Keepers of planted freshwater tanks want a light that they can set on an open glass tank without drilling, clamping or calling an electrician. Tanks sold as "800 mm" differ in length from maker to maker, so one light must suit them all. Most buyers start with one LED tube and add more as the plants grow. They time it from their own socket timer. Some later hang the light from wires.

We need a rim-mounted aquarium LED light, sold with one tube and a power supply, with room and power for two more tubes. Splashes, condensation and a tube dropped in the water are normal events.

We are a mid-sized aquarium equipment firm with assembly, leak-test and packing lines. Our regular suppliers cover sheet metal, die casting, plastics, machining, rubber, extrusion, electronics, glass, cable and coating.

| Need | Target or limit |
|---|---|
| Volume | 10,000 a year |
| Factory cost, complete | at most €28 |
| Tank, outer length | 780 to 810 mm |
| Tank glass | 6 to 10 mm, open rim |
| Tubes (our spares range) | 26 mm diameter, 520 or 660 mm long, up to three |
| Power per tube | 9 to 15 W |
| Voltage at the tank | at most 24 V DC, isolated |
| Electrics at the tank | IP67 |
| Tube above rim | at least 10 mm |
| Height above rim | at most 60 mm |
| Width across the tank | at most 145 mm |
| Sag with three tubes | at most 2 mm |
| Fitting to tank length | by hand, 10 to 30 N, then stays set |
| Tube change | by hand, at most 30 N at any one grip |
| Pull on a tube's lead | 60 N |
| Touchable metal | at most 60 °C in a 25 °C room |
| Hanging | four loops of 1 mm wire |
| Mass with supply | at most 2.0 kg |

## Design

**What the tank asks of the light**

The light is a short bridge over water. With three tubes it weighs about 22 N without its supply: 15 N as sold, plus 7 N for two more tubes. That is little. The harder cases are a shove along the tank, a 60 N tug on a lead, and water everywhere.

**1. Seal the tube and leave the hood open**

A sealed hood with a flat window would need about 2 × (764 + 120) = 1,770 mm of gasket, opened at every tube change. A sealed tube needs two rings in a 23.2 mm bore, about 146 mm in all, and three small O-rings. So each tube is its own watertight unit, and the hood is only a roof and a carrier.

**2. One extruded section for the hood**

A folded sheet hood would need rails and guides added. A moulded one needs a tool over 760 mm long, which the cost limit does not favour. An extrusion in aluminium 6063-T6 carries every lengthwise feature in one die, and is then sawn and clear anodised.

- It is 120 wide, 36 high and 764 long, with 1.6 mm walls.
- Each side has a 3.5 mm groove with a slot behind it, 4.2 deep and 10 high. Two ledges under the roof carry the tube holders.
- Four screw ports, 2.3 mm across, are slit open, so the section has no closed hollow.
- Sag, counting only two side walls of 36 × 1.6 (I = 12,400 mm⁴): 5 × 22 × 800³ / (384 × 70,000 × 12,400) = 0.17 mm.

**3. Sliding feet with a lip outside the glass**

Fixed lips set for 810 mm would leave 30 mm of slack on a 780 mm tank. Clamps would add screws and press on bare glass. Instead, each foot slides in the side grooves and hangs a lip 6 mm down outside the glass. Four upright ribs under the lip meet the pane.

- The seat is flat for about 26 mm, of which the first 12 mm take the glass.
- A hard shove lengthwise can draw one foot out to its cap. With an outer lip alone, and the hood centred on a 780 mm tank, the other foot would then move 21 mm outward and keep 5 mm of its flat seat on the glass. Off centre it could lose that too. So a second lip hangs 6 mm down inside the glass, 12 mm from the first. It clears a 10 mm pane by 2 mm and stops the foot after 6 mm on a 6 mm pane, wherever the hood stands.
- The foot lifts the hood 13 mm. The tube's underside is then 14.4 mm above the rim.
- The hood rests on a 3 mm neck at each side, which passes through the groove. Behind it runs a guide bar about 54 mm long with 0.5 mm of play to each side.
- The bar bears about 48 mm apart. A push at the lip acts 28 mm lower: 2 × 0.3 × 28 / 48 = 0.35, well below 1, so it does not lock.
- The cap's rim closes the groove and stops the neck. Together the feet reach out to 821 mm.

The feet are moulded in PC. One shape serves both ends, so there is one mould. Openings in the shelf under the guide bars let the steel through without slides.

**4. Rubber keeps the setting**

A thumbscrew on each arm would mean four screws to turn with wet hands at every change. A die-cut EPDM pad sits in a notch at the end of each bar, squeezed 0.7 of its 5 mm against the slot's ceiling. At an estimated 7 N a pad, with friction of 0.8 on the ceiling and 0.3 on the floor, a foot slides at 2 × 7 × 1.1 = 15 N.

**5. Tubes that snap in anywhere along the hood**

Fixed end sockets would suit one tube length only. Four acetal holders slide on the ledges, each with three clips at 32 mm pitch.

- The clip's bore is 25.2 mm for a 26 mm tube, so it grips with preload. The throat is about 21 mm, so each jaw opens some 2.4 mm.
- Sprung wings press 0.5 mm into the ledges' room and hold each holder with an estimated 7 N.
- The holder is moulded along the tube's axis, with a 1.6 mm web at mid-width tying the clips together.

**6. A tube that can grow**

The sleeve is bought borosilicate glass, 26 × 1.4. An extruded aluminium spreader runs inside it and ties two PC plugs together by screws. Over 40 K the spreader grows 635 × 20 × 10⁻⁶ × 40 = 0.5 mm more than the glass. So silicone seals grip the glass only radially, squeezed by 27 to 29%, and 1 mm of free length keeps the plugs from clamping it when the spreader shrinks in the cold.

The FR4 board is taped to the spreader with 0.25 mm heat-conducting tape. Twelve strings of five LEDs, each regulated at 50 mA, take 0.6 A: 12 W at 20 V.

**7. A tug must not lever the tube out**

A lead hanging straight from the tube's end would pull it down out of its clips. The left cap has three hooked notches, 5 mm wide for a 4 mm lead. Each ends in a seat straight ahead of a tube's gland. The lead would have to rise 4 mm to escape, so a pull reaches the gland along the tube. Under a hard pull the tube slides until the gland's 10 mm nose bears on the cap around the seat.

**8. Caps that also carry the hanging wires**

Both caps are ABS mouldings, 6 mm deep with 2.3 mm walls, each held by four screws. Two PA6 knobs stand in hexagon sockets on each cap, screwed on from behind. The neck is 1.3 mm wide for the 1 mm wire. Hanging points in the roof would need drilling after extrusion.

**Bought parts**

- 20 V, 3 A isolated supply; three tubes take 1.8 A
- IP67 three-way splitter, DC plugs and two blanking caps
- Glass sleeve, thermal tape, M8 gland rated for 60 N
- Stainless 2.9 mm screws and EPDM O-rings

There is no switch, since the buyer's timer does that job.

**Making**

- Extruded and sawn: housing (anodised), spreader
- Injection moulded: caps, feet, knobs, holders, plugs; the lead plug is then tapped
- Compression moulded: end seals
- Die-cut: friction pads
- Etched, placed and reflowed: LED board

**Assembly**

1. Tape the board to the spreader. Fit the gland to its plug, thread the lead through and solder it.
2. Put the seals on the plugs. Screw on the lead plug, slide the sleeve over, screw on the blind plug, tighten the gland on the lead and leak-test.
3. Screw the knobs to the caps.
4. Slide the holders into the housing, then the feet with their pads.
5. Snap in the tube, with its lead out over the left foot.
6. Screw on the caps and lay the lead into its seat.
7. Fit the O-rings and blanking caps to the splitter, and connect tube and supply.

**Check against the brief**

| Target | Verdict |
|---|---|
| 10,000 a year | Met: at most 40,000 a year of any one moulding, which one mould can supply |
| €28 | Not costed; served by the extruded hood, one foot mould, short seals and bought electrics. Before release it has to be costed with the corner stops and longer arms |
| Tank 780 to 810 mm | Met: the feet reach out to 821 mm and slide in well past 780 mm |
| Glass 6 to 10 mm | Met: 12 mm between the lips |
| Three tubes, 520 or 660 mm | Met: three clips a holder, and the four holders span 414 mm |
| 9 to 15 W | Met: 12 W |
| 24 V DC, isolated | Met: 20 V from an isolated class II supply |
| IP67 | To be tested; the supply is not sealed and must stay dry |
| Tube 10 mm above rim | Met: 14.4 mm |
| Height 60 mm | Met: 49.5 mm |
| Width 145 mm | Met: about 129 mm over the feet, which leaves 8 mm a side for stiffer arms |
| Sag 2 mm | Met: under 0.2 mm in the hood, estimated under 0.5 mm with the feet |
| Fitting at 10 to 30 N | Missed in one case: pushed by one arm alone, a foot racks. Longer, stiffer arms along the hood's sides must cure this; their length has to be worked out, and they need a larger mould. Otherwise about 15 to 26 N, to be tested with new pads and again once the squeezed rubber has relaxed |
| Tube change, 30 N | To be tested; estimated 12 to 16 N a clip |
| Lead pull 60 N | Missed across the tank, where it can pull the light off; corner stops must cure this. The gland's hold is to be tested with the 4 mm lead |
| Metal 60 °C | To be tested; estimated 50 °C |
| Hanging wires | Met: four knobs, each with a 1.3 mm neck for the 1 mm wire |
| Mass 2.0 kg | Met as drawn: 1.75 kg, which leaves 0.25 kg for the corner stops and longer arms |

Trade-offs, of which I accept only the last:

- Across the tank only friction holds the light. With bare PC on glass that is about 0.3 × 15 = 4.5 N as sold, so a 60 N tug on a lead can pull it off the tank. Stops hooked over the tank's four corners must catch the feet first, high enough that the light can't tip over them; their shape and height have to be worked out, their hold has to be tested, and they add a mould.
- The cable cap is thick at the roots of its hooks and may show slight sink marks.

The corner stops and the longer arms aren't in the model below yet. I'm holding its release for both: the stops prevent a fall, and the arms share the foot's mould.

design.py (build123d, millimetres) builds the pieces and their assembly, and ends with product, the parts list, where each made piece names the folder of its shop programs. Its other words: bodies: what moves as one, the first standing still; joins: how the copies of a body hold; joints: a tree, each at 0 in the pose drawn; holds_by: the pair that keeps a setting, or hand, or load; lifted: off the floor for this move; stops: copies that meet at the end of a range; cables: drawn only; order: each copy with the way it comes from, and how far; show: about six seconds of the product at work; beside: lies by the product; tube: a soft hose that may be pinched shut; carries: the load of its use; yearly: how many are made in a year; spec: the ratings, loads, sizes and flows of such a product.

FILE: design.py
from math import cos, radians, sin, tan

from build123d import *


TANK = 800  # outer length of the user's tank, glass 6 to 10 thick
TANK_X = 2  # the tank's middle, as the feet are set
DRAFT, SHUT_OFF = 0.5, 3
PLAY, ROOT_R = 0.3, 0.5

# Housing: the section has x across, y up from its lower edge
LENGTH, WIDTH, HEIGHT, SHOULDER_R = 764, 120, 36, 10
WALL, EDGE_R = 1.6, 0.4
BAND_W, BAND_DEPTH = 44, 0.5
GROOVE_Y, GROOVE_W = 10, 3.5
SLOT_DEPTH, SLOT_H = 4.2, 10  # slot that rises behind the groove's upper lip
RAIL_Y, LEDGE = 29, 5  # holder rails under the roof
PORT_X, PORT_YS = 54.5, (5.5, 28)
SLOT_X, SLOT_Y = WIDTH / 2 - WALL - SLOT_DEPTH, GROOVE_Y + SLOT_H / 2
PORTS = [(side * PORT_X, y) for side in (-1, 1) for y in PORT_YS]

# Thread-forming pan-head screws, 2.9 mm
SCREW_D, HEAD_D, HEAD_H, SHORT_SCREW, LONG_SCREW = 2.9, 5.5, 2.4, 9.5, 19
PILOT_D, CLEAR_D, PORT_SLIT = 2.3, 3.2, 1.3
COLLAR_HEAD_D, COLLAR_HEAD_T, SCREW_PITCH = 7.5, 0.6, 1.1  # DIN 968 head of the plug screws

# Caps and hanging knobs
CAP_T, CAP_PROUD, CAP_CORNER_R, BEVEL, BEVEL_ANGLE = 6, 0.5, 1.5, 2, 30
SINK_D, SINK_DEPTH = 6.1, 3.5
CAP_WALL, SINK_BOSS_D, CAP_HOLE_D, KNOB_SEAT = 2.3, 9, 3.5, 0.5
RIB_T, LUG_H, LUG_L = 1.2, 6, 2  # ribs that locate the cap beside the rails
NOTCH_W, HOOK_R, NOTCH_EDGE_R = 5, 4, 1  # hooked notches in which the 4 mm leads run free
KNOB_X, KNOB_Y, KNOB_L = 43, 28.5, 5
COLLAR_D, COLLAR_L, NECK_D, NECK_L, FLANGE_D, FLANGE_L, KNOB_D = 9.5, 1.2, 6, 1.3, 8.5, 1.1, 6.5
STEM_AF, STEM_L, KNOB_BORE = 5.4, SINK_DEPTH - PLAY, 7.2  # hexagon stem
KNOBS = [(side * KNOB_X, KNOB_Y) for side in (-1, 1)]

# Foot: x outward from the tank's outer face, z up from its rim
LIFT, FOOT_WALL, CHEEK_T = 13, 3, 3.5
ARM_BACK, ARM_FRONT, ARM_TOP, HEEL_R, ARM_ROOT_R = -46, -28, 27, 20, 3
CHEEK_H, CHEEK_CURVE, TOE_R = 10, [(-13, 9.3), (-2, 6.3), (3.5, 1.5)], 110
LIP_DROP, LIP_ANGLE, LIP_TIP, CREASE_X, CURL_ANGLE = 6, 35, 2.3, 1.2, 35
LIP_RIBS, LIP_RIB_PITCH, LIP_RIB_T = 4, 24, 1.8  # upright ribs under the lip, which meet the glass
LIP_GAP, INNER_LIP_W = 12, 90  # second lip, inside the glass and clear of a 10 mm pane
GUIDE_L, GUIDE_PLAY, GUIDE_LAND, GUIDE_RAMP, LEAD_IN = 55, 0.5, 12, 3, 0.8
PAD_W, PAD_H, PAD_T, PAD_CROWN, PAD_RAMP, PAD_SQUEEZE, PAD_PINCH = 7, 5, 3, 2, 1.2, 0.7, 0.3  # EPDM of 50 Shore A
ARM_Y, ARM_X, LIP_X = WIDTH / 2 + GUIDE_PLAY, (ARM_BACK + ARM_FRONT) / 2, LIP_DROP * tan(radians(LIP_ANGLE))
GUIDE_IN, GUIDE_OUT, GUIDE_END = SLOT_X + GUIDE_PLAY, WIDTH / 2 - WALL - GUIDE_PLAY, ARM_FRONT - GUIDE_L
FLOOR_Z, NECK_TOP = LIFT + GROOVE_Y, LIFT + GROOVE_Y + GROOVE_W
NECK_Z, GUIDE_TOP = FLOOR_Z + GUIDE_PLAY, FLOOR_Z + SLOT_H - PLAY
GUIDE_FRONT = ARM_FRONT - (NECK_Z - CHEEK_H) * tan(radians(SHUT_OFF))
PAD_AT = (GUIDE_END + GUIDE_LAND / 2, (GUIDE_IN + GUIDE_OUT) / 2, FLOOR_Z + SLOT_H + PAD_SQUEEZE - PAD_H)
PAD_SIDE = [(PAD_W / 2, 0), (PAD_W / 2, PAD_H - PAD_RAMP), (PAD_CROWN / 2, PAD_H)]
PAD_OUTLINE = PAD_SIDE + [(-x, y) for x, y in PAD_SIDE[::-1]]

# LED tube of size 660 and T8 diameter: the section has y up from its axis
TUBE_L, TUBE_D, GLASS_WALL = 660, 26, 1.4
PLUG_T, SPIGOT_D, SPIGOT_L, PLUG_WALL, PLUG_BOSS_D = 2.5, 20, 10, 2, 8.8
TIE_Y, SCREW_RING, CORD = 6.5, 3, 1
RING_SEAT_W, RING_SEAT_H = 1.3, 0.75
KEY_L, KEY_H, KEY_PLAY = 4, 4, 0.1
GLAND_Y, GLAND_THREAD, GLAND_PITCH, GLAND_REACH = -4, 8, 1.25, 10
GLAND_AF, GLAND_L, GLAND_FLANGE_D, GLAND_BOSS_D = 11, 14, 13, 12.4
SEAL_BORE, SEAL_FLANGE, SEAL_L, SEAL_WALL = 19.7, 1.5, 9.5, 0.9
SEAL_RIB_W, SEAL_RIB_H, SEAL_RAMP, SEAL_RIBS = 0.7, 2.3, 2.3, (3, 6.5)
TRACK_GAP, TRACK_WALL, TRACK_OPEN, SEAT_Y = 0.5, 1.2, 13, 1
BOARD_W, BOARD_T, TAPE_T = 18, 1, 0.25
STRINGS, PER_STRING, LED_PITCH, WIRE_PAD_IN, WIRE_PAD_Y = 12, 5, 9.5, 4, 3
VOLTS, WATTS = 20, 12
BORE_D, PLUG_L = TUBE_D - 2 * GLASS_WALL, PLUG_T + SPIGOT_L
TRACK_L, GLASS_L = TUBE_L - 2 * PLUG_L, TUBE_L - 2 * (PLUG_T + SEAL_FLANGE) - 1
TRACK_R, BOARD_L, BOARD_Y = BORE_D / 2 - TRACK_GAP, TRACK_L - 1, SEAT_Y - TAPE_T

# Tube holder for three T8 tubes; four holders carry three long tubes or six short ones
HOLDERS, HOLDER_PITCH, HOLDER_W, HOLDER_WALL, CLIP_PITCH = 4, 130, 24, 1.6, 32
CLIP_D, CLIP_WRAP, FLARE_R, FLARE_ANGLE, WEB_H = 25.2, 29, 2.5, 70, 4.5
BRACE_X, BRACE_Y, BRACE_R = 35, 4.5, 13.5
WING_ROOT, WING_GAP, WING_PRELOAD, CUSP_R = 5, 0.4, 0.5, 0.7
TUBE_Y = RAIL_Y - HOLDER_WALL - TUBE_D / 2
NOTCH_Y = TUBE_Y + GLAND_Y
NOTCHES = [(k * CLIP_PITCH, NOTCH_Y) for k in (-1, 0, 1)]

# Supply and leads, which lie behind the hood
LEAD_D, CORE_D = 4, 1.3
BARREL_D, BARREL_L, GRIP_D, GRIP_L = 5.5, 9.5, 10, 28  # DC barrel connector 5.5 x 2.1
SOCKET_THREAD, SOCKET_PITCH, SOCKET_L, NUT_D, NUT_L, NUT_GRIP = 12, 1, 7, 15, 10, 6  # M12 x 1 union nut round the barrel
SOCKET_RING, SOCKET_CORD, SOCKET_GAP = 7, 1.5, 1.15
SUPPLY, SPLITTER, OUTLET_PITCH = (115, 50, 31), (24, 56, 16), 19
SUPPLY_X, SPLITTER_X, MAINS_X, REAR_Y = 0, -240, 200, 103
MAINS_BODY, MAINS_PIN_D, MAINS_PIN_L, MAINS_PIN_PITCH = (35.3, 13.7, 36), 4, 19, 18.6  # Europlug EN 50075

BELOW, ABOVE = (Align.CENTER, Align.MAX), (Align.CENTER, Align.MIN)
UP, DOWN = (Align.CENTER, Align.CENTER, Align.MIN), (Align.CENTER, Align.CENTER, Align.MAX)


def lean(height, angle=DRAFT):
    return height * tan(radians(angle))


def corners(sketch, shortest):
    """The sharp corners of a sketch whose two edges are long enough to take a radius."""
    found = []
    for vertex in sketch.vertices():
        meeting = [(e.length, e % end) for e in sketch.edges() for end in (0, 1) if (e @ end - Vector(vertex)).length < 1e-4]
        (first, one_way), (second, other_way) = meeting
        if min(first, second) > shortest and abs(one_way.dot(other_way)) < 0.99:
            found.append(vertex)
    return found


def hood_outline(grow, bottom):
    with BuildSketch() as outline:
        with Locations((0, bottom)):
            Rectangle(WIDTH + 2 * grow, HEIGHT + grow - bottom, align=ABOVE)
        fillet(outline.vertices().group_by(Axis.Y)[-1], SHOULDER_R + grow)
    return outline.sketch


def make_housing():
    with BuildPart() as housing:
        with BuildSketch() as section:
            add(hood_outline(0, 0))
            add(hood_outline(-WALL, 0), mode=Mode.SUBTRACT)
            # sunk band, with the holder rails under its edges
            with Locations((0, RAIL_Y)):
                Rectangle(BAND_W + 2 * WALL, HEIGHT - RAIL_Y, align=ABOVE)
                Rectangle(BAND_W - 2 * LEDGE, WALL, align=ABOVE, mode=Mode.SUBTRACT)
            with Locations((0, RAIL_Y + WALL)):
                Rectangle(BAND_W, HEIGHT - BAND_DEPTH - RAIL_Y - 2 * WALL, align=ABOVE, mode=Mode.SUBTRACT)
            with Locations((0, HEIGHT)):
                Trapezoid(BAND_W + BAND_DEPTH, BAND_DEPTH, 60, rotation=180, align=ABOVE, mode=Mode.SUBTRACT)
            split(bisect_by=Plane.YZ)
            # side groove, and the slot for the feet behind it
            with Locations((SLOT_X + SLOT_DEPTH / 2, SLOT_Y)):
                Rectangle(SLOT_DEPTH + 2 * WALL, SLOT_H + 2 * WALL)
                Rectangle(SLOT_DEPTH, SLOT_H, mode=Mode.SUBTRACT)
            with Locations((WIDTH / 2 - WALL / 2, GROOVE_Y)):
                Rectangle(WALL, GROOVE_W, align=ABOVE, mode=Mode.SUBTRACT)
            # open screw ports
            for y, mouth in zip(PORT_YS, (270, 205)):
                with Locations(Location((PORT_X, y), mouth)):
                    Circle(PILOT_D / 2 + WALL)
                    Rectangle(2.5 * WALL, PILOT_D + 2 * WALL, align=(Align.MAX, Align.CENTER))
                    Circle(PILOT_D / 2, mode=Mode.SUBTRACT)
                    Rectangle(PILOT_D + WALL, PORT_SLIT, align=(Align.MIN, Align.CENTER), mode=Mode.SUBTRACT)
            mirror(about=Plane.YZ)
            fillet(corners(section, 1), EDGE_R)
        extrude(amount=LENGTH / 2, both=True)
    return housing.part


def lead_notch():
    """Up from the cap's lower edge, over a hook and down into a seat at the origin, whose floor carries the lead."""
    with BuildSketch() as notch:
        with BuildLine():
            CenterArc((HOOK_R, 0), HOOK_R, 0, 180)
            Line((2 * HOOK_R, 0), (2 * HOOK_R, -NOTCH_Y - CAP_PROUD))
            offset(amount=NOTCH_W / 2, side=Side.BOTH)
        make_face()
    return notch.sketch


def make_end_cap(notched=False):
    rib_x = BAND_W / 2 + WALL + PLAY + RIB_T / 2
    notch_wall = offset(lead_notch(), CAP_WALL)
    with BuildPart() as cap:
        with BuildSketch() as outline:
            add(hood_outline(CAP_PROUD, -CAP_PROUD))
            fillet(outline.vertices().group_by(Axis.Y)[0], CAP_CORNER_R)
        extrude(amount=CAP_T - BEVEL, taper=2 * DRAFT)
        extrude(cap.faces().sort_by(Axis.Z)[-1], amount=BEVEL, taper=BEVEL_ANGLE)
        # hollow back, round the screw bosses and two ribs
        with BuildSketch() as room:
            add(hood_outline(CAP_PROUD - CAP_WALL, CAP_WALL - CAP_PROUD))
            with Locations(*PORTS, *KNOBS):
                Circle(SINK_BOSS_D / 2, mode=Mode.SUBTRACT)
            with Locations((0, PORT_YS[0])), GridLocations(2 * PORT_X + SINK_BOSS_D, 0, 2, 1):
                Rectangle(SINK_BOSS_D, SINK_BOSS_D, align=BELOW, mode=Mode.SUBTRACT)
            with GridLocations(2 * rib_x, 0, 2, 1):
                Rectangle(RIB_T, HEIGHT, align=ABOVE, mode=Mode.SUBTRACT)
            if notched:
                with Locations(*NOTCHES):
                    add(notch_wall, mode=Mode.SUBTRACT)
            fillet(corners(room, 1), 0.7)
        extrude(amount=CAP_T - CAP_WALL, mode=Mode.SUBTRACT)
        draft(cap.faces(Select.LAST).filter_by(Plane.XY, reverse=True), Plane.XY, -2 * DRAFT)
        fillet(cap.faces().filter_by(Plane.XY).group_by(Axis.Z)[1].edges(), ROOT_R)
        with BuildSketch():
            with Locations(*[(side * rib_x, HEIGHT - WALL - 2 * PLAY - EDGE_R) for side in (-1, 1)]):
                Rectangle(RIB_T, LUG_H, align=BELOW)
        extrude(amount=-LUG_L, taper=SHUT_OFF)
        with Locations(*KNOBS):
            Cylinder(SINK_D / 2 + KNOB_SEAT, KNOB_SEAT, align=DOWN)
        with Locations(*PORTS), Locations((0, 0, CAP_T)):
            Cone(SINK_D / 2, SINK_D / 2 + lean(SINK_DEPTH), SINK_DEPTH, align=DOWN, mode=Mode.SUBTRACT)
        # hexagon sockets keep the knobs from turning
        with BuildSketch(Plane.XY.offset(CAP_T - SINK_DEPTH)), Locations(*KNOBS):
            RegularPolygon((STEM_AF + PLAY / 2) / 2, 6, major_radius=False, rotation=30)
        extrude(amount=SINK_DEPTH, taper=-DRAFT, mode=Mode.SUBTRACT)
        with Locations(*PORTS, *KNOBS):
            Hole(CAP_HOLE_D / 2)
        # a rounded seat in line with each tube's gland, which anchors the lead and bears on the cap under a hard pull
        if notched:
            with BuildSketch(Plane.XY.offset(-PLAY)), Locations(*NOTCHES):
                add(lead_notch())
            extrude(amount=CAP_T + 2 * PLAY, taper=-2 * DRAFT, mode=Mode.SUBTRACT)
            fillet(cap.edges(Select.NEW), NOTCH_EDGE_R)
    return cap.part


def make_cable_cap():
    return make_end_cap(notched=True)


def make_knob():
    """The stem stands in a socket of the cap; a hanging wire loops round the neck."""
    neck, flange, cone = COLLAR_L + NECK_L, COLLAR_L + NECK_L + FLANGE_L, 0.1
    with BuildPart() as knob:
        with BuildSketch(Plane.XZ) as half:
            Polygon((0, 0), (COLLAR_D / 2, 0), (COLLAR_D / 2, COLLAR_L - cone),
                    (NECK_D / 2, COLLAR_L), (NECK_D / 2, neck), (FLANGE_D / 2, neck + cone), (FLANGE_D / 2, flange - cone),
                    (KNOB_D / 2, flange), (KNOB_D / 2, KNOB_L - cone), (0, KNOB_L), align=None)
            fillet(half.vertices().sort_by(Axis.Y)[-2], 0.8)
            fillet(half.vertices().filter_by_position(Axis.X, NECK_D / 2, KNOB_D / 2).filter_by_position(Axis.Y, 0, flange), EDGE_R)
        revolve(axis=Axis.Z)
        with BuildSketch():
            RegularPolygon(STEM_AF / 2, 6, major_radius=False, rotation=30)
        extrude(amount=-STEM_L)
        with Locations((0, 0, -STEM_L)):
            Cylinder(PILOT_D / 2, KNOB_BORE, align=UP, mode=Mode.SUBTRACT)
    return knob.part


def foot_underside():
    """Side view, from the neck down the heel, along the seat and down the lip."""
    with BuildLine() as line:
        FilletPolyline((ARM_BACK, NECK_Z), (ARM_BACK + lean(NECK_Z, SHUT_OFF), 0), (0, 0), radius=HEEL_R)
        Polyline((0, 0), (LIP_X, -LIP_DROP), (LIP_X + LIP_TIP, -LIP_DROP))
    return line.line


def guide_underside():
    """Side view, from the guide bar's end over the land that slides on the slot's floor, and up behind the groove's lip to the neck."""
    land = GUIDE_END + GUIDE_LAND / 2
    return [(GUIDE_END, FLOOR_Z + LEAD_IN), (GUIDE_END + GUIDE_RAMP, FLOOR_Z), (land + GUIDE_RAMP, FLOOR_Z),
            (land + 2 * GUIDE_RAMP, NECK_TOP - GUIDE_PLAY), (ARM_BACK - GUIDE_RAMP, NECK_TOP - GUIDE_PLAY), (ARM_BACK, NECK_Z)]


def guide_windows():
    # the shelf is open under each guide bar, so that the mould needs no slide
    grow, tall = lean(NECK_Z + LIP_DROP, SHUT_OFF), NECK_Z + LIP_DROP
    with BuildPart() as windows:
        for z, x, inner, outer in ((NECK_Z, GUIDE_FRONT, GUIDE_IN, ARM_Y), (-LIP_DROP, GUIDE_FRONT + grow, GUIDE_IN - grow, ARM_Y + lean(tall))):
            with BuildSketch(Plane.XY.offset(z)):
                Polygon((ARM_BACK, inner), (x, inner), (x, outer), (ARM_BACK, outer), align=None)
        loft()
        mirror(about=Plane.XZ)
    return windows.part


def guide_bar():
    # keeps the foot from cocking in the slot, and carries the friction pad in a notch
    # it runs behind the groove's upper lip, but the land at its end shows in the groove
    with BuildPart() as guide:
        with BuildSketch(Plane.XY.offset(FLOOR_Z)):
            Polygon((GUIDE_FRONT, GUIDE_IN), (GUIDE_FRONT, GUIDE_OUT), (GUIDE_END + GUIDE_RAMP, GUIDE_OUT), (GUIDE_END, GUIDE_OUT - LEAD_IN),
                    (GUIDE_END, GUIDE_IN + LEAD_IN), (GUIDE_END + GUIDE_RAMP, GUIDE_IN), align=None)
        extrude(amount=SLOT_H, taper=DRAFT)
        with BuildSketch(Plane.XZ):
            Polygon(*guide_underside(), (GUIDE_FRONT, NECK_Z), (GUIDE_FRONT - lean(GUIDE_TOP - NECK_Z, SHUT_OFF), GUIDE_TOP),
                    (GUIDE_END + GUIDE_RAMP / 2, GUIDE_TOP), (GUIDE_END, GUIDE_TOP - LEAD_IN), align=None)
            with Locations((PAD_AT[0], PAD_AT[2])):
                Trapezoid(PAD_W - PAD_PINCH + 2 * lean(PAD_H), PAD_H, 90 - DRAFT, rotation=180, align=BELOW, mode=Mode.SUBTRACT)
        extrude(amount=-WIDTH, mode=Mode.INTERSECT)
    return guide.part


def cheek_path(y):
    """Top view: straight along the arm, then curving in toward the lip."""
    with BuildLine() as path:
        Line((ARM_BACK, y), (ARM_FRONT, y))
        JernArc((ARM_FRONT, y), (1, 0), TOE_R + y - ARM_Y, -25)
    return path.wire()


def lip_ribs():
    with BuildPart() as ribs:
        with BuildSketch(Plane.XY.offset(-LIP_DROP)):
            with Locations((lean(LIP_DROP, 2 * DRAFT), 0)), GridLocations(0, LIP_RIB_PITCH, 1, LIP_RIBS):
                Rectangle(LIP_X + 1, LIP_RIB_T, align=(Align.MIN, Align.CENTER))
        extrude(amount=LIP_DROP, taper=-2 * DRAFT)
        with BuildSketch(Plane.XZ):
            Polygon((0, 0), (0, -LIP_DROP), (LIP_X, -LIP_DROP), align=None)
        extrude(amount=WIDTH, both=True, mode=Mode.INTERSECT)
    return ribs.part


def inner_lip():
    # keeps the foot on the rim when the hood is shoved lengthwise
    with BuildPart() as lip:
        with BuildSketch(Plane.XY.offset(-LIP_DROP)):
            with Locations((-LIP_GAP - lean(LIP_DROP, 2 * DRAFT), 0)):
                Rectangle(LIP_RIB_T, INNER_LIP_W, align=(Align.MAX, Align.CENTER))
        extrude(amount=LIP_DROP + 1, taper=-2 * DRAFT)
    return lip.part


def make_foot():
    tip, outer, heel_x = (LIP_X + LIP_TIP, -LIP_DROP), ARM_Y + CHEEK_T, ARM_BACK + FOOT_WALL
    with BuildPart() as cheek:
        # end view: the cheek, and the neck that passes through the groove
        with BuildSketch(Plane.YZ.offset(ARM_BACK)) as end:
            Polygon((ARM_Y - lean(NECK_Z + LIP_DROP), -LIP_DROP), (outer + lean(ARM_TOP + LIP_DROP), -LIP_DROP), (outer, ARM_TOP),
                    (ARM_Y, ARM_TOP), (ARM_Y, NECK_TOP), (GUIDE_OUT - 1, NECK_TOP), (GUIDE_OUT - 1, NECK_Z), (ARM_Y, NECK_Z), align=None)
            fillet(end.vertices().sort_by_distance((outer, ARM_TOP))[0], 0.8)
        sweep(path=cheek_path(ARM_Y))
        # side view
        with BuildSketch(Plane.XZ) as side:
            with BuildLine():
                add(foot_underside())
                Spline((ARM_FRONT, CHEEK_H), *CHEEK_CURVE, tip)
                Polyline((ARM_FRONT, CHEEK_H), (ARM_FRONT - lean(ARM_TOP - CHEEK_H, SHUT_OFF), ARM_TOP),
                         (ARM_BACK + lean(ARM_TOP - NECK_Z), ARM_TOP), (ARM_BACK, NECK_Z))
            make_face()
            fillet(side.vertices().sort_by_distance((ARM_FRONT, CHEEK_H))[0], ARM_ROOT_R)
        extrude(amount=-WIDTH, mode=Mode.INTERSECT)
        add(guide_bar())
    with BuildPart() as foot:
        # shelf and lip
        with BuildSketch(Plane.XZ):
            with BuildLine():
                add(foot_underside())
                FilletPolyline((heel_x, NECK_Z), (heel_x + lean(NECK_Z - FOOT_WALL, SHUT_OFF), FOOT_WALL), (CREASE_X, FOOT_WALL), radius=HEEL_R - FOOT_WALL)
                Line((CREASE_X, FOOT_WALL), tip)
                Line((ARM_BACK, NECK_Z), (heel_x, NECK_Z))
            make_face()
            heel = foot_underside().edges().filter_by(GeomType.CIRCLE)[0].arc_center
            split(bisect_by=Plane(heel, z_dir=(cos(radians(CURL_ANGLE)), -sin(radians(CURL_ANGLE)), 0)))
        extrude(amount=-WIDTH)
        with BuildSketch():
            with BuildLine():
                edge = cheek_path(ARM_Y + CHEEK_T / 2)
                add(edge)
                Polyline(edge @ 0, (ARM_BACK, 0), ((edge @ 1).X, 0), edge @ 1)
            make_face()
        extrude(amount=ARM_TOP, both=True, mode=Mode.INTERSECT)
        add(cheek.part)
        mirror(about=Plane.XZ)
        add(guide_windows(), mode=Mode.SUBTRACT)
        add(lip_ribs())
        add(inner_lip())
    return foot.part


def make_friction_pad():
    """Pinched in the guide bar's notch and shut in by the slot. Its crown rubs on the ceiling; the ramps lead it in at the sawn end."""
    with BuildPart() as pad:
        with BuildSketch() as outline:
            Polygon(*PAD_OUTLINE, align=None)
            fillet(outline.vertices(), ROOT_R)
        extrude(amount=PAD_T)
    return pad.part

def make_tube_holder():
    """The origin lies on the middle tube's axis. Two sprung wings pinch the rails against the bridge."""
    seat, mid_r = TUBE_D / 2, (CLIP_D + HOLDER_WALL) / 2
    centre, bridge = seat - CLIP_D / 2, seat + HOLDER_WALL
    wing, wing_tip = bridge + WALL + WING_GAP, BAND_W / 2 - PLAY
    with BuildSketch() as clip:
        with BuildLine():
            jaw = CenterArc((0, centre), mid_r, 90, -90 - CLIP_WRAP)
            JernArc(jaw @ 1, jaw % 1, FLARE_R, FLARE_ANGLE)
            mirror(about=Plane.YZ)
            offset(amount=HOLDER_WALL / 2, side=Side.BOTH)
        make_face()
    with BuildPart() as holder:
        with BuildSketch() as section:
            with Locations((WING_ROOT, bridge)):
                Rectangle(HOLDER_WALL, wing - bridge, align=Align.MIN)
            with Locations((WING_ROOT, wing)):
                Rectangle(wing_tip - WING_ROOT, HOLDER_WALL, align=Align.MIN)
            with Locations((wing_tip - LEDGE / 2, wing + WING_GAP)):
                Circle(2 * WING_GAP + WING_PRELOAD)
            mirror(about=Plane.YZ)
            with Locations((0, bridge)):
                Rectangle(2 * CLIP_PITCH, HOLDER_WALL, align=BELOW)
            with GridLocations(CLIP_PITCH, 0, 3, 1):
                add(clip.sketch)
            fillet([v for v in section.vertices() if abs(v.Y - seat) < 0.01 and abs(v.X) > WING_ROOT], CUSP_R)
            fillet(corners(section, 1.3), EDGE_R)
        extrude(amount=HOLDER_W / 2)
        draft(holder.faces().filter_by(Plane.XY, reverse=True), Plane.XY, 1.5 * DRAFT)
        # web between the clips and over each of them, so that all three grip alike
        with BuildSketch():
            with Locations((0, seat + HOLDER_WALL / 2)):
                Rectangle(2 * WING_ROOT + HOLDER_WALL, wing - seat, align=ABOVE)
                Rectangle(2 * CLIP_PITCH, WEB_H, align=BELOW)
            with Locations((-BRACE_X, BRACE_Y), (BRACE_X, BRACE_Y)):
                Circle(BRACE_R)
            with Locations(*[(k * CLIP_PITCH, centre) for k in (-1, 0, 1)]):
                Circle(mid_r, mode=Mode.SUBTRACT)
        extrude(amount=HOLDER_WALL / 2)
        mirror(about=Plane.XY)
    return holder.part


def make_sleeve():
    with BuildPart() as sleeve:
        Cylinder(TUBE_D / 2, GLASS_L)
        Hole(BORE_D / 2)
    return sleeve.part


def make_heat_spreader():
    """The board is laid on the open seat, between two low guides."""
    with BuildPart() as spreader:
        with BuildSketch() as section:
            Circle(TRACK_R)
            split(bisect_by=Plane.ZX.offset(BOARD_Y - BOARD_T))
            with BuildSketch(mode=Mode.SUBTRACT):
                Circle(TRACK_R - TRACK_WALL)
                Rectangle(TRACK_OPEN, TRACK_R, align=ABOVE)
                split(bisect_by=Plane.ZX.offset(SEAT_Y + TRACK_WALL))
            with Locations((0, SEAT_Y)):
                Rectangle(BOARD_W + 2 * TRACK_GAP, TRACK_R, align=BELOW, mode=Mode.SUBTRACT)
                Rectangle(2 * TRACK_WALL, TIE_Y - SEAT_Y, align=ABOVE)
            with Locations((0, TIE_Y)):
                Circle(PILOT_D / 2 + WALL)
                Circle(PILOT_D / 2, mode=Mode.SUBTRACT)
                Rectangle(PORT_SLIT, TRACK_R, align=ABOVE, mode=Mode.SUBTRACT)
            fillet(corners(section, 1.1), EDGE_R)
        extrude(amount=TRACK_L / 2, both=True)
    return spreader.part


def make_thermal_tape():
    with BuildPart() as tape:
        Box(BOARD_L, BOARD_W, TAPE_T, align=UP)
    return tape.part


def make_led_board():
    with BuildPart() as board:
        Box(BOARD_L, BOARD_W, BOARD_T, align=UP)
    return board.part


def make_blind_plug(gland=False):
    """z runs outward from the end of the heat spreader."""
    with BuildPart() as plug:
        with BuildSketch(Plane.XY.offset(SPIGOT_L)):
            Circle(TUBE_D / 2)
        extrude(amount=PLUG_T, taper=2 * DRAFT)
        Cone(SPIGOT_D / 2 - lean(SPIGOT_L, 1.5 * DRAFT), SPIGOT_D / 2, SPIGOT_L, align=UP)
        fillet(plug.edges().sort_by(Axis.Z)[-1], 0.8)
        with BuildSketch() as room:
            Circle(SPIGOT_D / 2 - PLUG_WALL)
            with Locations((0, TIE_Y)):
                Circle(PLUG_BOSS_D / 2, mode=Mode.SUBTRACT)
            if gland:
                with Locations((0, GLAND_Y)):
                    Circle(GLAND_BOSS_D / 2, mode=Mode.SUBTRACT)
            fillet(corners(room, 1), 0.7)
        extrude(amount=SPIGOT_L, mode=Mode.SUBTRACT)
        draft(plug.faces(Select.LAST).filter_by(GeomType.CYLINDER), Plane.XY, -1.5 * DRAFT)
        floors = plug.faces().filter_by(Plane.XY).group_by(Axis.Z)[1].sort_by(SortBy.AREA)[:-1]
        fillet(floors.edges(), ROOT_R)
        # two keys enter the spreader's corners: they centre the plug and take the screw's torque
        with BuildSketch() as keys:
            Circle(TRACK_R - TRACK_WALL - KEY_PLAY)
            Circle(SPIGOT_D / 2 - PLUG_WALL + KEY_PLAY, mode=Mode.SUBTRACT)
            with Locations((0, SEAT_Y + TRACK_WALL + KEY_PLAY)):
                Rectangle(TUBE_D, KEY_H, align=ABOVE, mode=Mode.INTERSECT)
            fillet(keys.vertices(), ROOT_R)
        extrude(amount=-KEY_L, taper=2 * DRAFT)
        chamfer(plug.faces().filter_by(Plane.XY).group_by(Axis.Z)[0].edges(), PLAY)
        with Locations((0, TIE_Y, PLUG_L)):
            Hole(SCREW_RING / 2 + RING_SEAT_W, RING_SEAT_H)
            Cone(CLEAR_D / 2 + lean(PLUG_L, 1.5 * DRAFT), CLEAR_D / 2, PLUG_L, align=DOWN, mode=Mode.SUBTRACT)
        if gland:
            with Locations((0, GLAND_Y, PLUG_L)):  # M8 x 1.25 for the cable gland
                CounterBoreHole(GLAND_THREAD / 2, GLAND_THREAD / 2 + RING_SEAT_W, RING_SEAT_H)
    return plug.part


def make_lead_plug():
    return make_blind_plug(gland=True)


def make_end_seal():
    """z runs from the plug's flange into the glass; the ribs are squeezed by a quarter."""
    bore = SEAL_BORE / 2
    with BuildPart() as seal:
        with BuildSketch(Plane.XZ) as half:
            with Locations((bore, 0)):
                Rectangle(TUBE_D / 2 - bore, SEAL_FLANGE, align=Align.MIN)
                Rectangle(SEAL_WALL, SEAL_L, align=Align.MIN)
            for z in SEAL_RIBS:  # a ramp on each rib leads the glass over it
                with Locations((bore, z)):
                    Polygon((0, 0), (SEAL_RIB_H, 0), (SEAL_RIB_H, SEAL_RIB_W), (SEAL_WALL, SEAL_RIB_W + SEAL_RAMP), (0, SEAL_RIB_W + SEAL_RAMP), align=None)
            fillet(half.vertices().filter_by_position(Axis.X, bore + SEAL_RIB_H - 0.1, bore + SEAL_RIB_H + 0.1), EDGE_R)
        revolve(axis=Axis.Z)
    return seal.part


def make_screw(length, collar=False):
    point = 0.8 * SCREW_D
    with BuildPart() as screw:
        Cylinder(HEAD_D / 2, HEAD_H, align=UP)
        fillet(screw.edges().sort_by(Axis.Z)[-1], 1)
        if collar:
            Cylinder(COLLAR_HEAD_D / 2, COLLAR_HEAD_T, align=UP)
        Cylinder(SCREW_D / 2, length - point, align=DOWN)
        with Locations((0, 0, -length)):
            Cone(0.3, SCREW_D / 2, point, align=UP)
        with Locations((0, 0, HEAD_H)):
            for turn in (0, 90):
                Box(3, 0.7, 1.5, rotation=(0, 0, turn), align=DOWN, mode=Mode.SUBTRACT)
    return screw.part


def make_o_ring(bore, cord=CORD):
    with BuildPart() as ring:
        Torus((bore + cord) / 2, cord / 2)
    return ring.part


def make_gland():
    with BuildPart() as gland:
        Cylinder(GLAND_AF / 2 - 0.5, GLAND_L, align=UP)
        fillet(gland.edges().sort_by(Axis.Z)[-1], 2.5)
        for start, length in ((0, 3), (5, 5)):
            with BuildSketch(Plane.XY.offset(start)):
                RegularPolygon(GLAND_AF / 2, 6, major_radius=False)
            extrude(amount=length)
        Cylinder(GLAND_FLANGE_D / 2, 1, align=UP)
        Cylinder(GLAND_THREAD / 2, GLAND_REACH, align=DOWN)
        Hole(LEAD_D / 2)
    return gland.part


def make_blanking_cap():
    """z runs outward from the socket's face; the floor squeezes the O-ring against it."""
    with BuildPart() as cap:
        with Locations((0, 0, -NUT_GRIP)):
            Cylinder(NUT_D / 2, NUT_L, align=UP)
        chamfer(cap.edges().sort_by(Axis.Z)[-1], 1)
        Cylinder(SOCKET_THREAD / 2, NUT_GRIP, align=DOWN, mode=Mode.SUBTRACT)
        Cylinder(SOCKET_RING / 2 + SOCKET_CORD + PLAY, SOCKET_GAP, align=UP, mode=Mode.SUBTRACT)
        Cylinder(SOCKET_RING / 2 - PLAY, SOCKET_GAP, align=UP)
    return cap.part


def make_dc_plug():
    with BuildPart() as plug:
        add(make_blanking_cap())
        with Locations((0, 0, SOCKET_GAP)):
            Cylinder(GRIP_D / 2, GRIP_L - SOCKET_GAP, align=UP)
        chamfer(plug.edges().sort_by(Axis.Z)[-1], 2)
        Cylinder(BARREL_D / 2, BARREL_L, align=DOWN)
    return plug.part


def make_splitter():
    with BuildPart() as splitter:
        Box(*SPLITTER)
        fillet(splitter.edges().filter_by(Axis.X), 4)
        with Locations(*SOCKETS):
            Cylinder(SOCKET_THREAD / 2, SOCKET_L, align=DOWN)
            Hole(BARREL_D / 2, BARREL_L + 0.5)
    return splitter.part


def make_power_supply():
    with BuildPart() as supply:
        Box(*SUPPLY)
        fillet(supply.edges(), 4)
        Cylinder(GRIP_D / 2, SUPPLY[0] + 2 * GRIP_D, rotation=(0, 90, 0))
    return supply.part


def make_mains_plug():
    with BuildPart() as plug:
        with BuildSketch():
            SlotOverall(*MAINS_BODY[:2])
        extrude(amount=MAINS_BODY[2])
        with GridLocations(MAINS_PIN_PITCH, 0, 2, 1):
            Cylinder(MAINS_PIN_D / 2, MAINS_PIN_L, align=DOWN)
    return plug.part


def facing(side, x, y, z):
    """Places a piece with its z along the hood toward that side, and its y up."""
    return Plane((x, y, z), x_dir=(0, side, 0), z_dir=(side, 0, 0)).location


SIDES = (-1, 1)
HOOD_Z = LIP_DROP + LIFT
TUBE_Z = HOOD_Z + TUBE_Y
CAPS = [facing(side, side * LENGTH / 2, 0, HOOD_Z) for side in SIDES]
FEET = [Location((TANK_X + side * TANK / 2, 0, LIP_DROP), (0, 0, 90 - 90 * side)) for side in SIDES]
PLUGS = [facing(side, side * TRACK_L / 2, 0, TUBE_Z) for side in SIDES]
PADS = [Location((PAD_AT[0], side * PAD_AT[1] + PAD_T / 2, PAD_AT[2]), (90, 0, 0)) for side in SIDES]
HOLDER_XS = [(k - (HOLDERS - 1) / 2) * HOLDER_PITCH for k in range(HOLDERS)]
SOCKET_X, SOCKET_Z = SPLITTER[0] / 2 + SOCKET_L, SPLITTER[2] / 2
SOCKETS = [facing(side, side * SOCKET_X, k * OUTLET_PITCH, 0) for side, k in ((-1, 0), (1, 0), (-1, -1), (-1, 1))]  # tube, supply, two spare
SPLITTER_AT = Pos(SPLITTER_X, REAR_Y, SOCKET_Z)

if __name__ == "__main__":
    short_screw, long_screw = make_screw(SHORT_SCREW), make_screw(LONG_SCREW, collar=True)
    foot, pad, knob, holder = make_foot(), make_friction_pad(), make_knob(), make_tube_holder()
    seal, ring, socket_ring = make_end_seal(), make_o_ring(SCREW_RING), make_o_ring(SOCKET_RING, SOCKET_CORD)
    dc_plug, blanking_cap = make_dc_plug(), make_blanking_cap()
    assembly = Compound(children=[
        facing(1, 0, 0, HOOD_Z) * make_housing(),  # Housing-1
        CAPS[0] * make_cable_cap(),  # Cable cap-1
        CAPS[1] * make_end_cap(),  # End cap-1
        *[cap * Pos(x, y, CAP_T - SINK_DEPTH) * short_screw for cap in CAPS for x, y in PORTS],  # Cap screw
        *[cap * Pos(x, y, CAP_T) * knob for cap in CAPS for x, y in KNOBS],  # Knob
        *[cap * Location((x, y, -KNOB_SEAT), (180, 0, 0)) * short_screw for cap in CAPS for x, y in KNOBS],  # Knob screw
        *[place * foot for place in FEET],  # Foot
        *[place * seat * pad for place in FEET for seat in PADS],  # Friction pad
        *[facing(1, x, 0, TUBE_Z) * holder for x in HOLDER_XS],  # Tube holder
        facing(1, 0, 0, TUBE_Z) * make_sleeve(),  # Sleeve-1
        facing(1, 0, 0, TUBE_Z) * make_heat_spreader(),  # Heat spreader-1
        Pos(0, 0, TUBE_Z + BOARD_Y) * make_thermal_tape(),  # Thermal tape-1
        Location((0, 0, TUBE_Z + BOARD_Y), (180, 0, 0)) * make_led_board(),  # LED board-1
        PLUGS[0] * make_lead_plug(),  # Lead plug-1
        PLUGS[1] * make_blind_plug(),  # Blind plug-1
        *[plug * Location((0, 0, SPIGOT_L), (180, 0, 0)) * seal for plug in PLUGS],  # End seal
        *[plug * Pos(0, TIE_Y, PLUG_L - RING_SEAT_H / 2) * ring for plug in PLUGS],  # Screw seal
        *[plug * Pos(0, TIE_Y, PLUG_L) * long_screw for plug in PLUGS],  # Plug screw
        PLUGS[0] * Pos(0, GLAND_Y, PLUG_L - RING_SEAT_H / 2) * make_o_ring(GLAND_THREAD),  # Gland seal-1
        PLUGS[0] * Pos(0, GLAND_Y, PLUG_L) * make_gland(),  # Gland-1
        SPLITTER_AT * make_splitter(),  # Splitter-1
        *[SPLITTER_AT * socket * Pos(0, 0, SOCKET_GAP / 2) * socket_ring for socket in SOCKETS],  # Socket seal
        *[SPLITTER_AT * socket * dc_plug for socket in SOCKETS[:2]],  # DC plug
        *[SPLITTER_AT * socket * blanking_cap for socket in SOCKETS[2:]],  # Blanking cap
        Pos(SUPPLY_X, REAR_Y, SUPPLY[2] / 2) * make_power_supply(),  # Power supply-1
        facing(-1, MAINS_X, REAR_Y, MAINS_BODY[1] / 2) * make_mains_plug(),  # Mains plug-1
    ])


def copies(name, *numbers):
    return [f"{name}-{n}" for n in numbers]


def put(names, way, travel):
    return {"put": names, "from": way, "travel": travel}


def made(folder, material, finish, **more):
    return {"folder": folder, "material": material, "finish": finish, **more}


LEFT, RIGHT, UNDER, OVER, BACK = [-1, 0, 0], [1, 0, 0], [0, 0, -1], [0, 0, 1], [0, 1, 0]
FOOT_OUT = [LENGTH / 2 - (TANK / 2 + side * TANK_X + GUIDE_FRONT) for side in SIDES]
FOOT_IN = TANK + 2 * GUIDE_END
HOLDER_OUT, HOLDER_IN = LENGTH / 2 - LUG_L - HOLDER_XS[-1] - HOLDER_W / 2, HOLDER_PITCH - HOLDER_W
TUBE_LEFT, TUBE_RIGHT = (LENGTH - TUBE_L) / 2 - GLAND_L, (LENGTH - TUBE_L) / 2
HOLDER_JOINTS = {"left holder": [-TUBE_LEFT, TUBE_RIGHT], "second holder": [-HOLDER_IN, HOLDER_IN],
                 "third holder": [-HOLDER_IN, HOLDER_IN], "right holder": [-HOLDER_IN, HOLDER_OUT]}
LEAD_Z, JACKET_X = TUBE_Z + GLAND_Y, PLUG_L - GLAND_REACH - 1 + TRACK_L / 2
NUT_THREAD = {"male": False, "d": SOCKET_THREAD, "pitch": SOCKET_PITCH, "from": [0, 0, 0], "to": [0, 0, -NUT_GRIP]}
TUBE = ["Sleeve-1", "Heat spreader-1", "Thermal tape-1", "LED board-1", "Lead plug-1", "Blind plug-1", "Gland-1", "Gland seal-1",
        *copies("End seal", 1, 2), *copies("Screw seal", 1, 2), *copies("Plug screw", 1, 2)]

product = {
    "name": "Aquarium LED light",
    "yearly": 10000,
    "pieces": {
        "Housing": made("housing", "aluminium 6063-T6", "aluminium"),
        "End cap": made("end_cap", "ABS", "black plastic"),
        "Cable cap": made("cable_cap", "ABS", "black plastic"),
        "Knob": made("knob", "PA6", "black plastic"),
        "Foot": made("foot", "PC", "black plastic"),
        "Friction pad": made("friction_pad", "rubber EPDM", "black rubber"),
        "Tube holder": made("tube_holder", "acetal (POM)", "white plastic", flexible=True),
        "Heat spreader": made("heat_spreader", "aluminium 6063-T6", "aluminium"),
        "LED board": made("led_board", "FR4", "white plastic"),
        "Lead plug": made("lead_plug", "PC", "grey plastic"),
        "Blind plug": made("blind_plug", "PC", "grey plastic"),
        "End seal": made("end_seal", "silicone", "white rubber"),
        "Cap screw": {"bought": f"TAPPING {SCREW_D}x{SHORT_SCREW}", "material": "stainless steel 304", "finish": "blackened steel"},
        "Knob screw": {"bought": f"TAPPING {SCREW_D}x{SHORT_SCREW}", "material": "stainless steel 304", "finish": "blackened steel"},
        "Plug screw": {"bought": f"tapping screw with collar DIN 968 ST{SCREW_D} x {LONG_SCREW}", "material": "stainless steel 304", "finish": "stainless steel",
                       "threads": [{"male": True, "d": SCREW_D, "pitch": -SCREW_PITCH, "from": [0, 0, 0], "to": [0, 0, -LONG_SCREW]}]},
        "Screw seal": {"bought": f"ORING {SCREW_RING}x{CORD}", "material": "rubber EPDM"},
        "Gland seal": {"bought": f"ORING {GLAND_THREAD}x{CORD}", "material": "rubber EPDM"},
        "Sleeve": {"bought": f"borosilicate glass tube {TUBE_D} x {GLASS_WALL} x {GLASS_L:g}, ends fire-polished", "material": "glass", "finish": "clear", "grams": 157},
        "Thermal tape": {"bought": f"double-sided heat-conducting tape {BOARD_W} x {TAPE_T}, 0.8 W/mK", "material": "rubber", "finish": "white rubber", "grams": 4},
        "Gland": {"bought": "flanged cable gland M8 x 1.25 IP68, long thread, for cable 3 to 5, with clamping claws for a pull of 60 N", "material": "PA6", "finish": "black plastic", "grams": 2,
                  "threads": [{"male": True, "d": GLAND_THREAD, "pitch": GLAND_PITCH, "from": [0, 0, 0], "to": [0, 0, -GLAND_REACH]}]},
        "DC plug": {"bought": "DC barrel plug 5.5 x 2.1 IP67 with M12 x 1 union nut, moulded on two-core lead", "material": "PVC", "finish": "black plastic", "grams": 7,
                    "threads": [NUT_THREAD]},
        "Blanking cap": {"bought": "blanking cap M12 x 1 IP67", "material": "PVC", "finish": "black plastic", "grams": 1, "threads": [NUT_THREAD]},
        "Socket seal": {"bought": f"ORING {SOCKET_RING}x{SOCKET_CORD}", "material": "rubber EPDM"},
        "Splitter": {"bought": "three-way DC splitter 5.5 x 2.1 IP67 with M12 x 1 sockets, 24 V 5 A", "material": "PVC", "finish": "black plastic", "grams": 30,
                     "threads": [{"male": True, "d": SOCKET_THREAD, "pitch": SOCKET_PITCH, "from": list(socket.position),
                                  "to": list((socket * Pos(0, 0, -SOCKET_L)).position)} for socket in SOCKETS]},
        "Power supply": {"bought": "desktop power supply 100-240 V to 20 V DC 3 A, class II, with fuse", "material": "PC V0", "finish": "black plastic", "grams": 240},
        "Mains plug": {"bought": "Europlug 250 V 2.5 A, moulded on the supply's cord", "material": "PVC", "finish": "black plastic", "grams": 20},
    },
    "bodies": {
        "hood": ["Housing-1"],
        "left foot": ["Foot-1", *copies("Friction pad", 1, 2)],
        "right foot": ["Foot-2", *copies("Friction pad", 3, 4)],
        "tube": ["Tube holder-1", *TUBE],  # the tube is snapped into all four holders and pulls out of them by hand
        "second holder": ["Tube holder-2"],
        "third holder": ["Tube holder-3"],
        "right holder": ["Tube holder-4"],
    },
    "joins": [
        ["Sleeve-1", "Tube holder-1", "snap"],
        ["Thermal tape-1", "Heat spreader-1", "glue"],
        ["LED board-1", "Thermal tape-1", "glue"],
        *[[name, "Sleeve-1", "press"] for name in copies("End seal", 1, 2)],  # rubber ribs squeezed in the bore, no hard press fit
    ],
    "joints": [
        {"name": "left foot", "type": "slide", "on": "hood", "moves": "left foot", "at": [TANK_X - TANK / 2 - ARM_X, 0, HOOD_Z + SLOT_Y], "axis": RIGHT,
         "range": [-FOOT_OUT[0], FOOT_IN], "holds_by": ["Friction pad-1", "Housing-1"], "lifted": True},
        {"name": "right foot", "type": "slide", "on": "hood", "moves": "right foot", "at": [TANK_X + TANK / 2 + ARM_X, 0, HOOD_Z + SLOT_Y], "axis": LEFT,
         "range": [-FOOT_OUT[1], FOOT_IN], "holds_by": ["Friction pad-3", "Housing-1"], "lifted": True},
        # without the tube, the left holder runs as far as the right one
        *[{"name": name, "type": "slide", "on": "hood", "moves": name if k else "tube", "at": [HOLDER_XS[k], 0, HOOD_Z + RAIL_Y], "axis": RIGHT,
           "range": reach, "holds_by": [f"Tube holder-{k + 1}", "Housing-1"]} for k, (name, reach) in enumerate(HOLDER_JOINTS.items())],
    ],
    "stops": [
        {"joint": "left foot", "at": -FOOT_OUT[0], "between": ["Foot-1", "Cable cap-1"]},
        {"joint": "right foot", "at": -FOOT_OUT[1], "between": ["Foot-2", "End cap-1"]},
        {"joint": "left foot", "at": FOOT_IN, "between": ["Foot-1", "Foot-2"]},
        {"joint": "right foot", "at": FOOT_IN, "between": ["Foot-2", "Foot-1"]},
        {"joint": "left holder", "at": -TUBE_LEFT, "between": ["Gland-1", "Cable cap-1"]},
        {"joint": "left holder", "at": TUBE_RIGHT, "between": ["Blind plug-1", "End cap-1"]},
        *[{"joint": name, "at": side * HOLDER_IN, "between": copies("Tube holder", n, n + side)}
          for name, n in (("second holder", 2), ("third holder", 3)) for side in SIDES],
        {"joint": "right holder", "at": -HOLDER_IN, "between": copies("Tube holder", 4, 3)},
        {"joint": "right holder", "at": HOLDER_OUT, "between": ["Tube holder-4", "End cap-1"]},
    ],

    "cables": [  # the leads are about 1.5 m long, and reach a dry place below the tank
        *[{"d": CORE_D, "finish": colour, "through": [
            ["tube", [-JACKET_X, side * CORE_D / 2, LEAD_Z], RIGHT],
            ["tube", [WIRE_PAD_IN - BOARD_L / 2, side * WIRE_PAD_Y, TUBE_Z + BOARD_Y - BOARD_T - CORE_D / 2], RIGHT]]}
          for side, colour in zip(SIDES, ("red plastic", "black plastic"))],
        {"d": LEAD_D, "finish": "black rubber", "through": [
            ["tube", [-JACKET_X, 0, LEAD_Z], LEFT],
            ["tube", [-TUBE_L / 2 - GLAND_L, 0, LEAD_Z], LEFT],
            ["hood", [-LENGTH / 2, 0, LEAD_Z], LEFT],  # laid over the hook; it runs through its seat as the tube slides
            ["hood", [-LENGTH / 2 - CAP_T, 0, LEAD_Z], LEFT],
            ["hood", [-TANK / 2 - 12, WIDTH / 4, LEAD_Z - LEAD_D], BACK],
            ["hood", [-TANK / 2 - 12, ARM_Y, HOOD_Z], BACK],
            ["hood", [-TUBE_L / 2, REAR_Y, SOCKET_Z], RIGHT],
            ["hood", [SPLITTER_X - SOCKET_X - GRIP_L, REAR_Y, SOCKET_Z], RIGHT]]},
        {"d": LEAD_D, "finish": "black rubber", "through": [
            ["hood", [SPLITTER_X + SOCKET_X + GRIP_L, REAR_Y, SOCKET_Z], RIGHT],
            ["hood", [SUPPLY_X - SUPPLY[0] / 2 - GRIP_D, REAR_Y, SUPPLY[2] / 2], RIGHT]]},
        {"d": LEAD_D + 1, "finish": "black rubber", "through": [
            ["hood", [SUPPLY_X + SUPPLY[0] / 2 + GRIP_D, REAR_Y, SUPPLY[2] / 2], RIGHT],
            ["hood", [MAINS_X - MAINS_BODY[2], REAR_Y, MAINS_BODY[1] / 2], RIGHT]]},
    ],
    "order": [
        {"group": "lead end", "steps": [{"put": ["Lead plug-1"]}, put(["Gland seal-1"], LEFT, 5), put(["Gland-1"], LEFT, 15), put(["End seal-1"], RIGHT, 12)]},
        {"group": "blind end", "steps": [{"put": ["Blind plug-1"]}, put(["End seal-2"], LEFT, 12)]},
        {"group": "LED tube", "steps": [  # the lead is threaded through the gland and soldered before its plug is screwed on
            {"put": ["Heat spreader-1"]}, put(["Thermal tape-1"], UNDER, 10), put(["LED board-1"], UNDER, 10), put(["@lead end"], LEFT, 20),
            put(["Screw seal-1"], LEFT, 20), put(["Plug screw-1"], LEFT, 40), put(["Sleeve-1"], RIGHT, TUBE_L),
            put(["@blind end"], RIGHT, 20), put(["Screw seal-2"], RIGHT, 10), put(["Plug screw-2"], RIGHT, 25)]},
        {"group": "left cap", "steps": [{"put": ["Cable cap-1"]}, put(copies("Knob", 1, 2), LEFT, 10), put(copies("Knob screw", 1, 2), RIGHT, 15)]},
        {"group": "right cap", "steps": [{"put": ["End cap-1"]}, put(copies("Knob", 3, 4), RIGHT, 10), put(copies("Knob screw", 3, 4), LEFT, 15)]},
        {"group": "left slider", "steps": [{"put": ["Foot-1"]}, put(copies("Friction pad", 1, 2), OVER, 10)]},
        {"group": "right slider", "steps": [{"put": ["Foot-2"]}, put(copies("Friction pad", 3, 4), OVER, 10)]},
        {"put": ["Housing-1"]},
        put(copies("Tube holder", 1, 2), LEFT, LENGTH / 2), put(copies("Tube holder", 3, 4), RIGHT, LENGTH / 2),
        put(["@left slider"], LEFT, 75), put(["@right slider"], RIGHT, 75),
        put(["@LED tube"], UNDER, 50),  # its plug goes out over the left foot, through the open end
        put(["@left cap"], LEFT, 10), put(copies("Cap screw", 1, 2, 3, 4), LEFT, 20),
        put(["@right cap"], RIGHT, 10), put(copies("Cap screw", 5, 6, 7, 8), RIGHT, 20),
        put(["Splitter-1"], OVER, 20), put(copies("Socket seal", 1, 3, 4), LEFT, 10), put(["Socket seal-2"], RIGHT, 10),
        put(copies("Blanking cap", 1, 2), LEFT, 15), put(["DC plug-1"], LEFT, 15), put(["DC plug-2"], RIGHT, 15),
        put(["Power supply-1", "Mains plug-1"], OVER, 40),
    ],
    "show": [
        {"move": {"left foot": 100, "right foot": 100}, "seconds": 1.3},
        {"move": {"left foot": 0, "right foot": 0}, "seconds": 1.3},
        {"move": {name: 48 for name in HOLDER_JOINTS}, "seconds": 0.7},
        {"move": {name: 0 for name in HOLDER_JOINTS}, "seconds": 0.7},
        {"light": True, "seconds": 2},
    ],
    "beside": ["Power supply-1"],
    "carries": [{"on": copies("Tube holder", 1, 2, 3, 4), "newtons": 7}],  # two more tubes
    # the mass includes the supply; IP67 holds for tube, leads and splitter: the hood is open, and the supply stays dry
    "spec": {"volts": VOLTS, "watts": WATTS, "ip": 67, "grams": 1750},
}
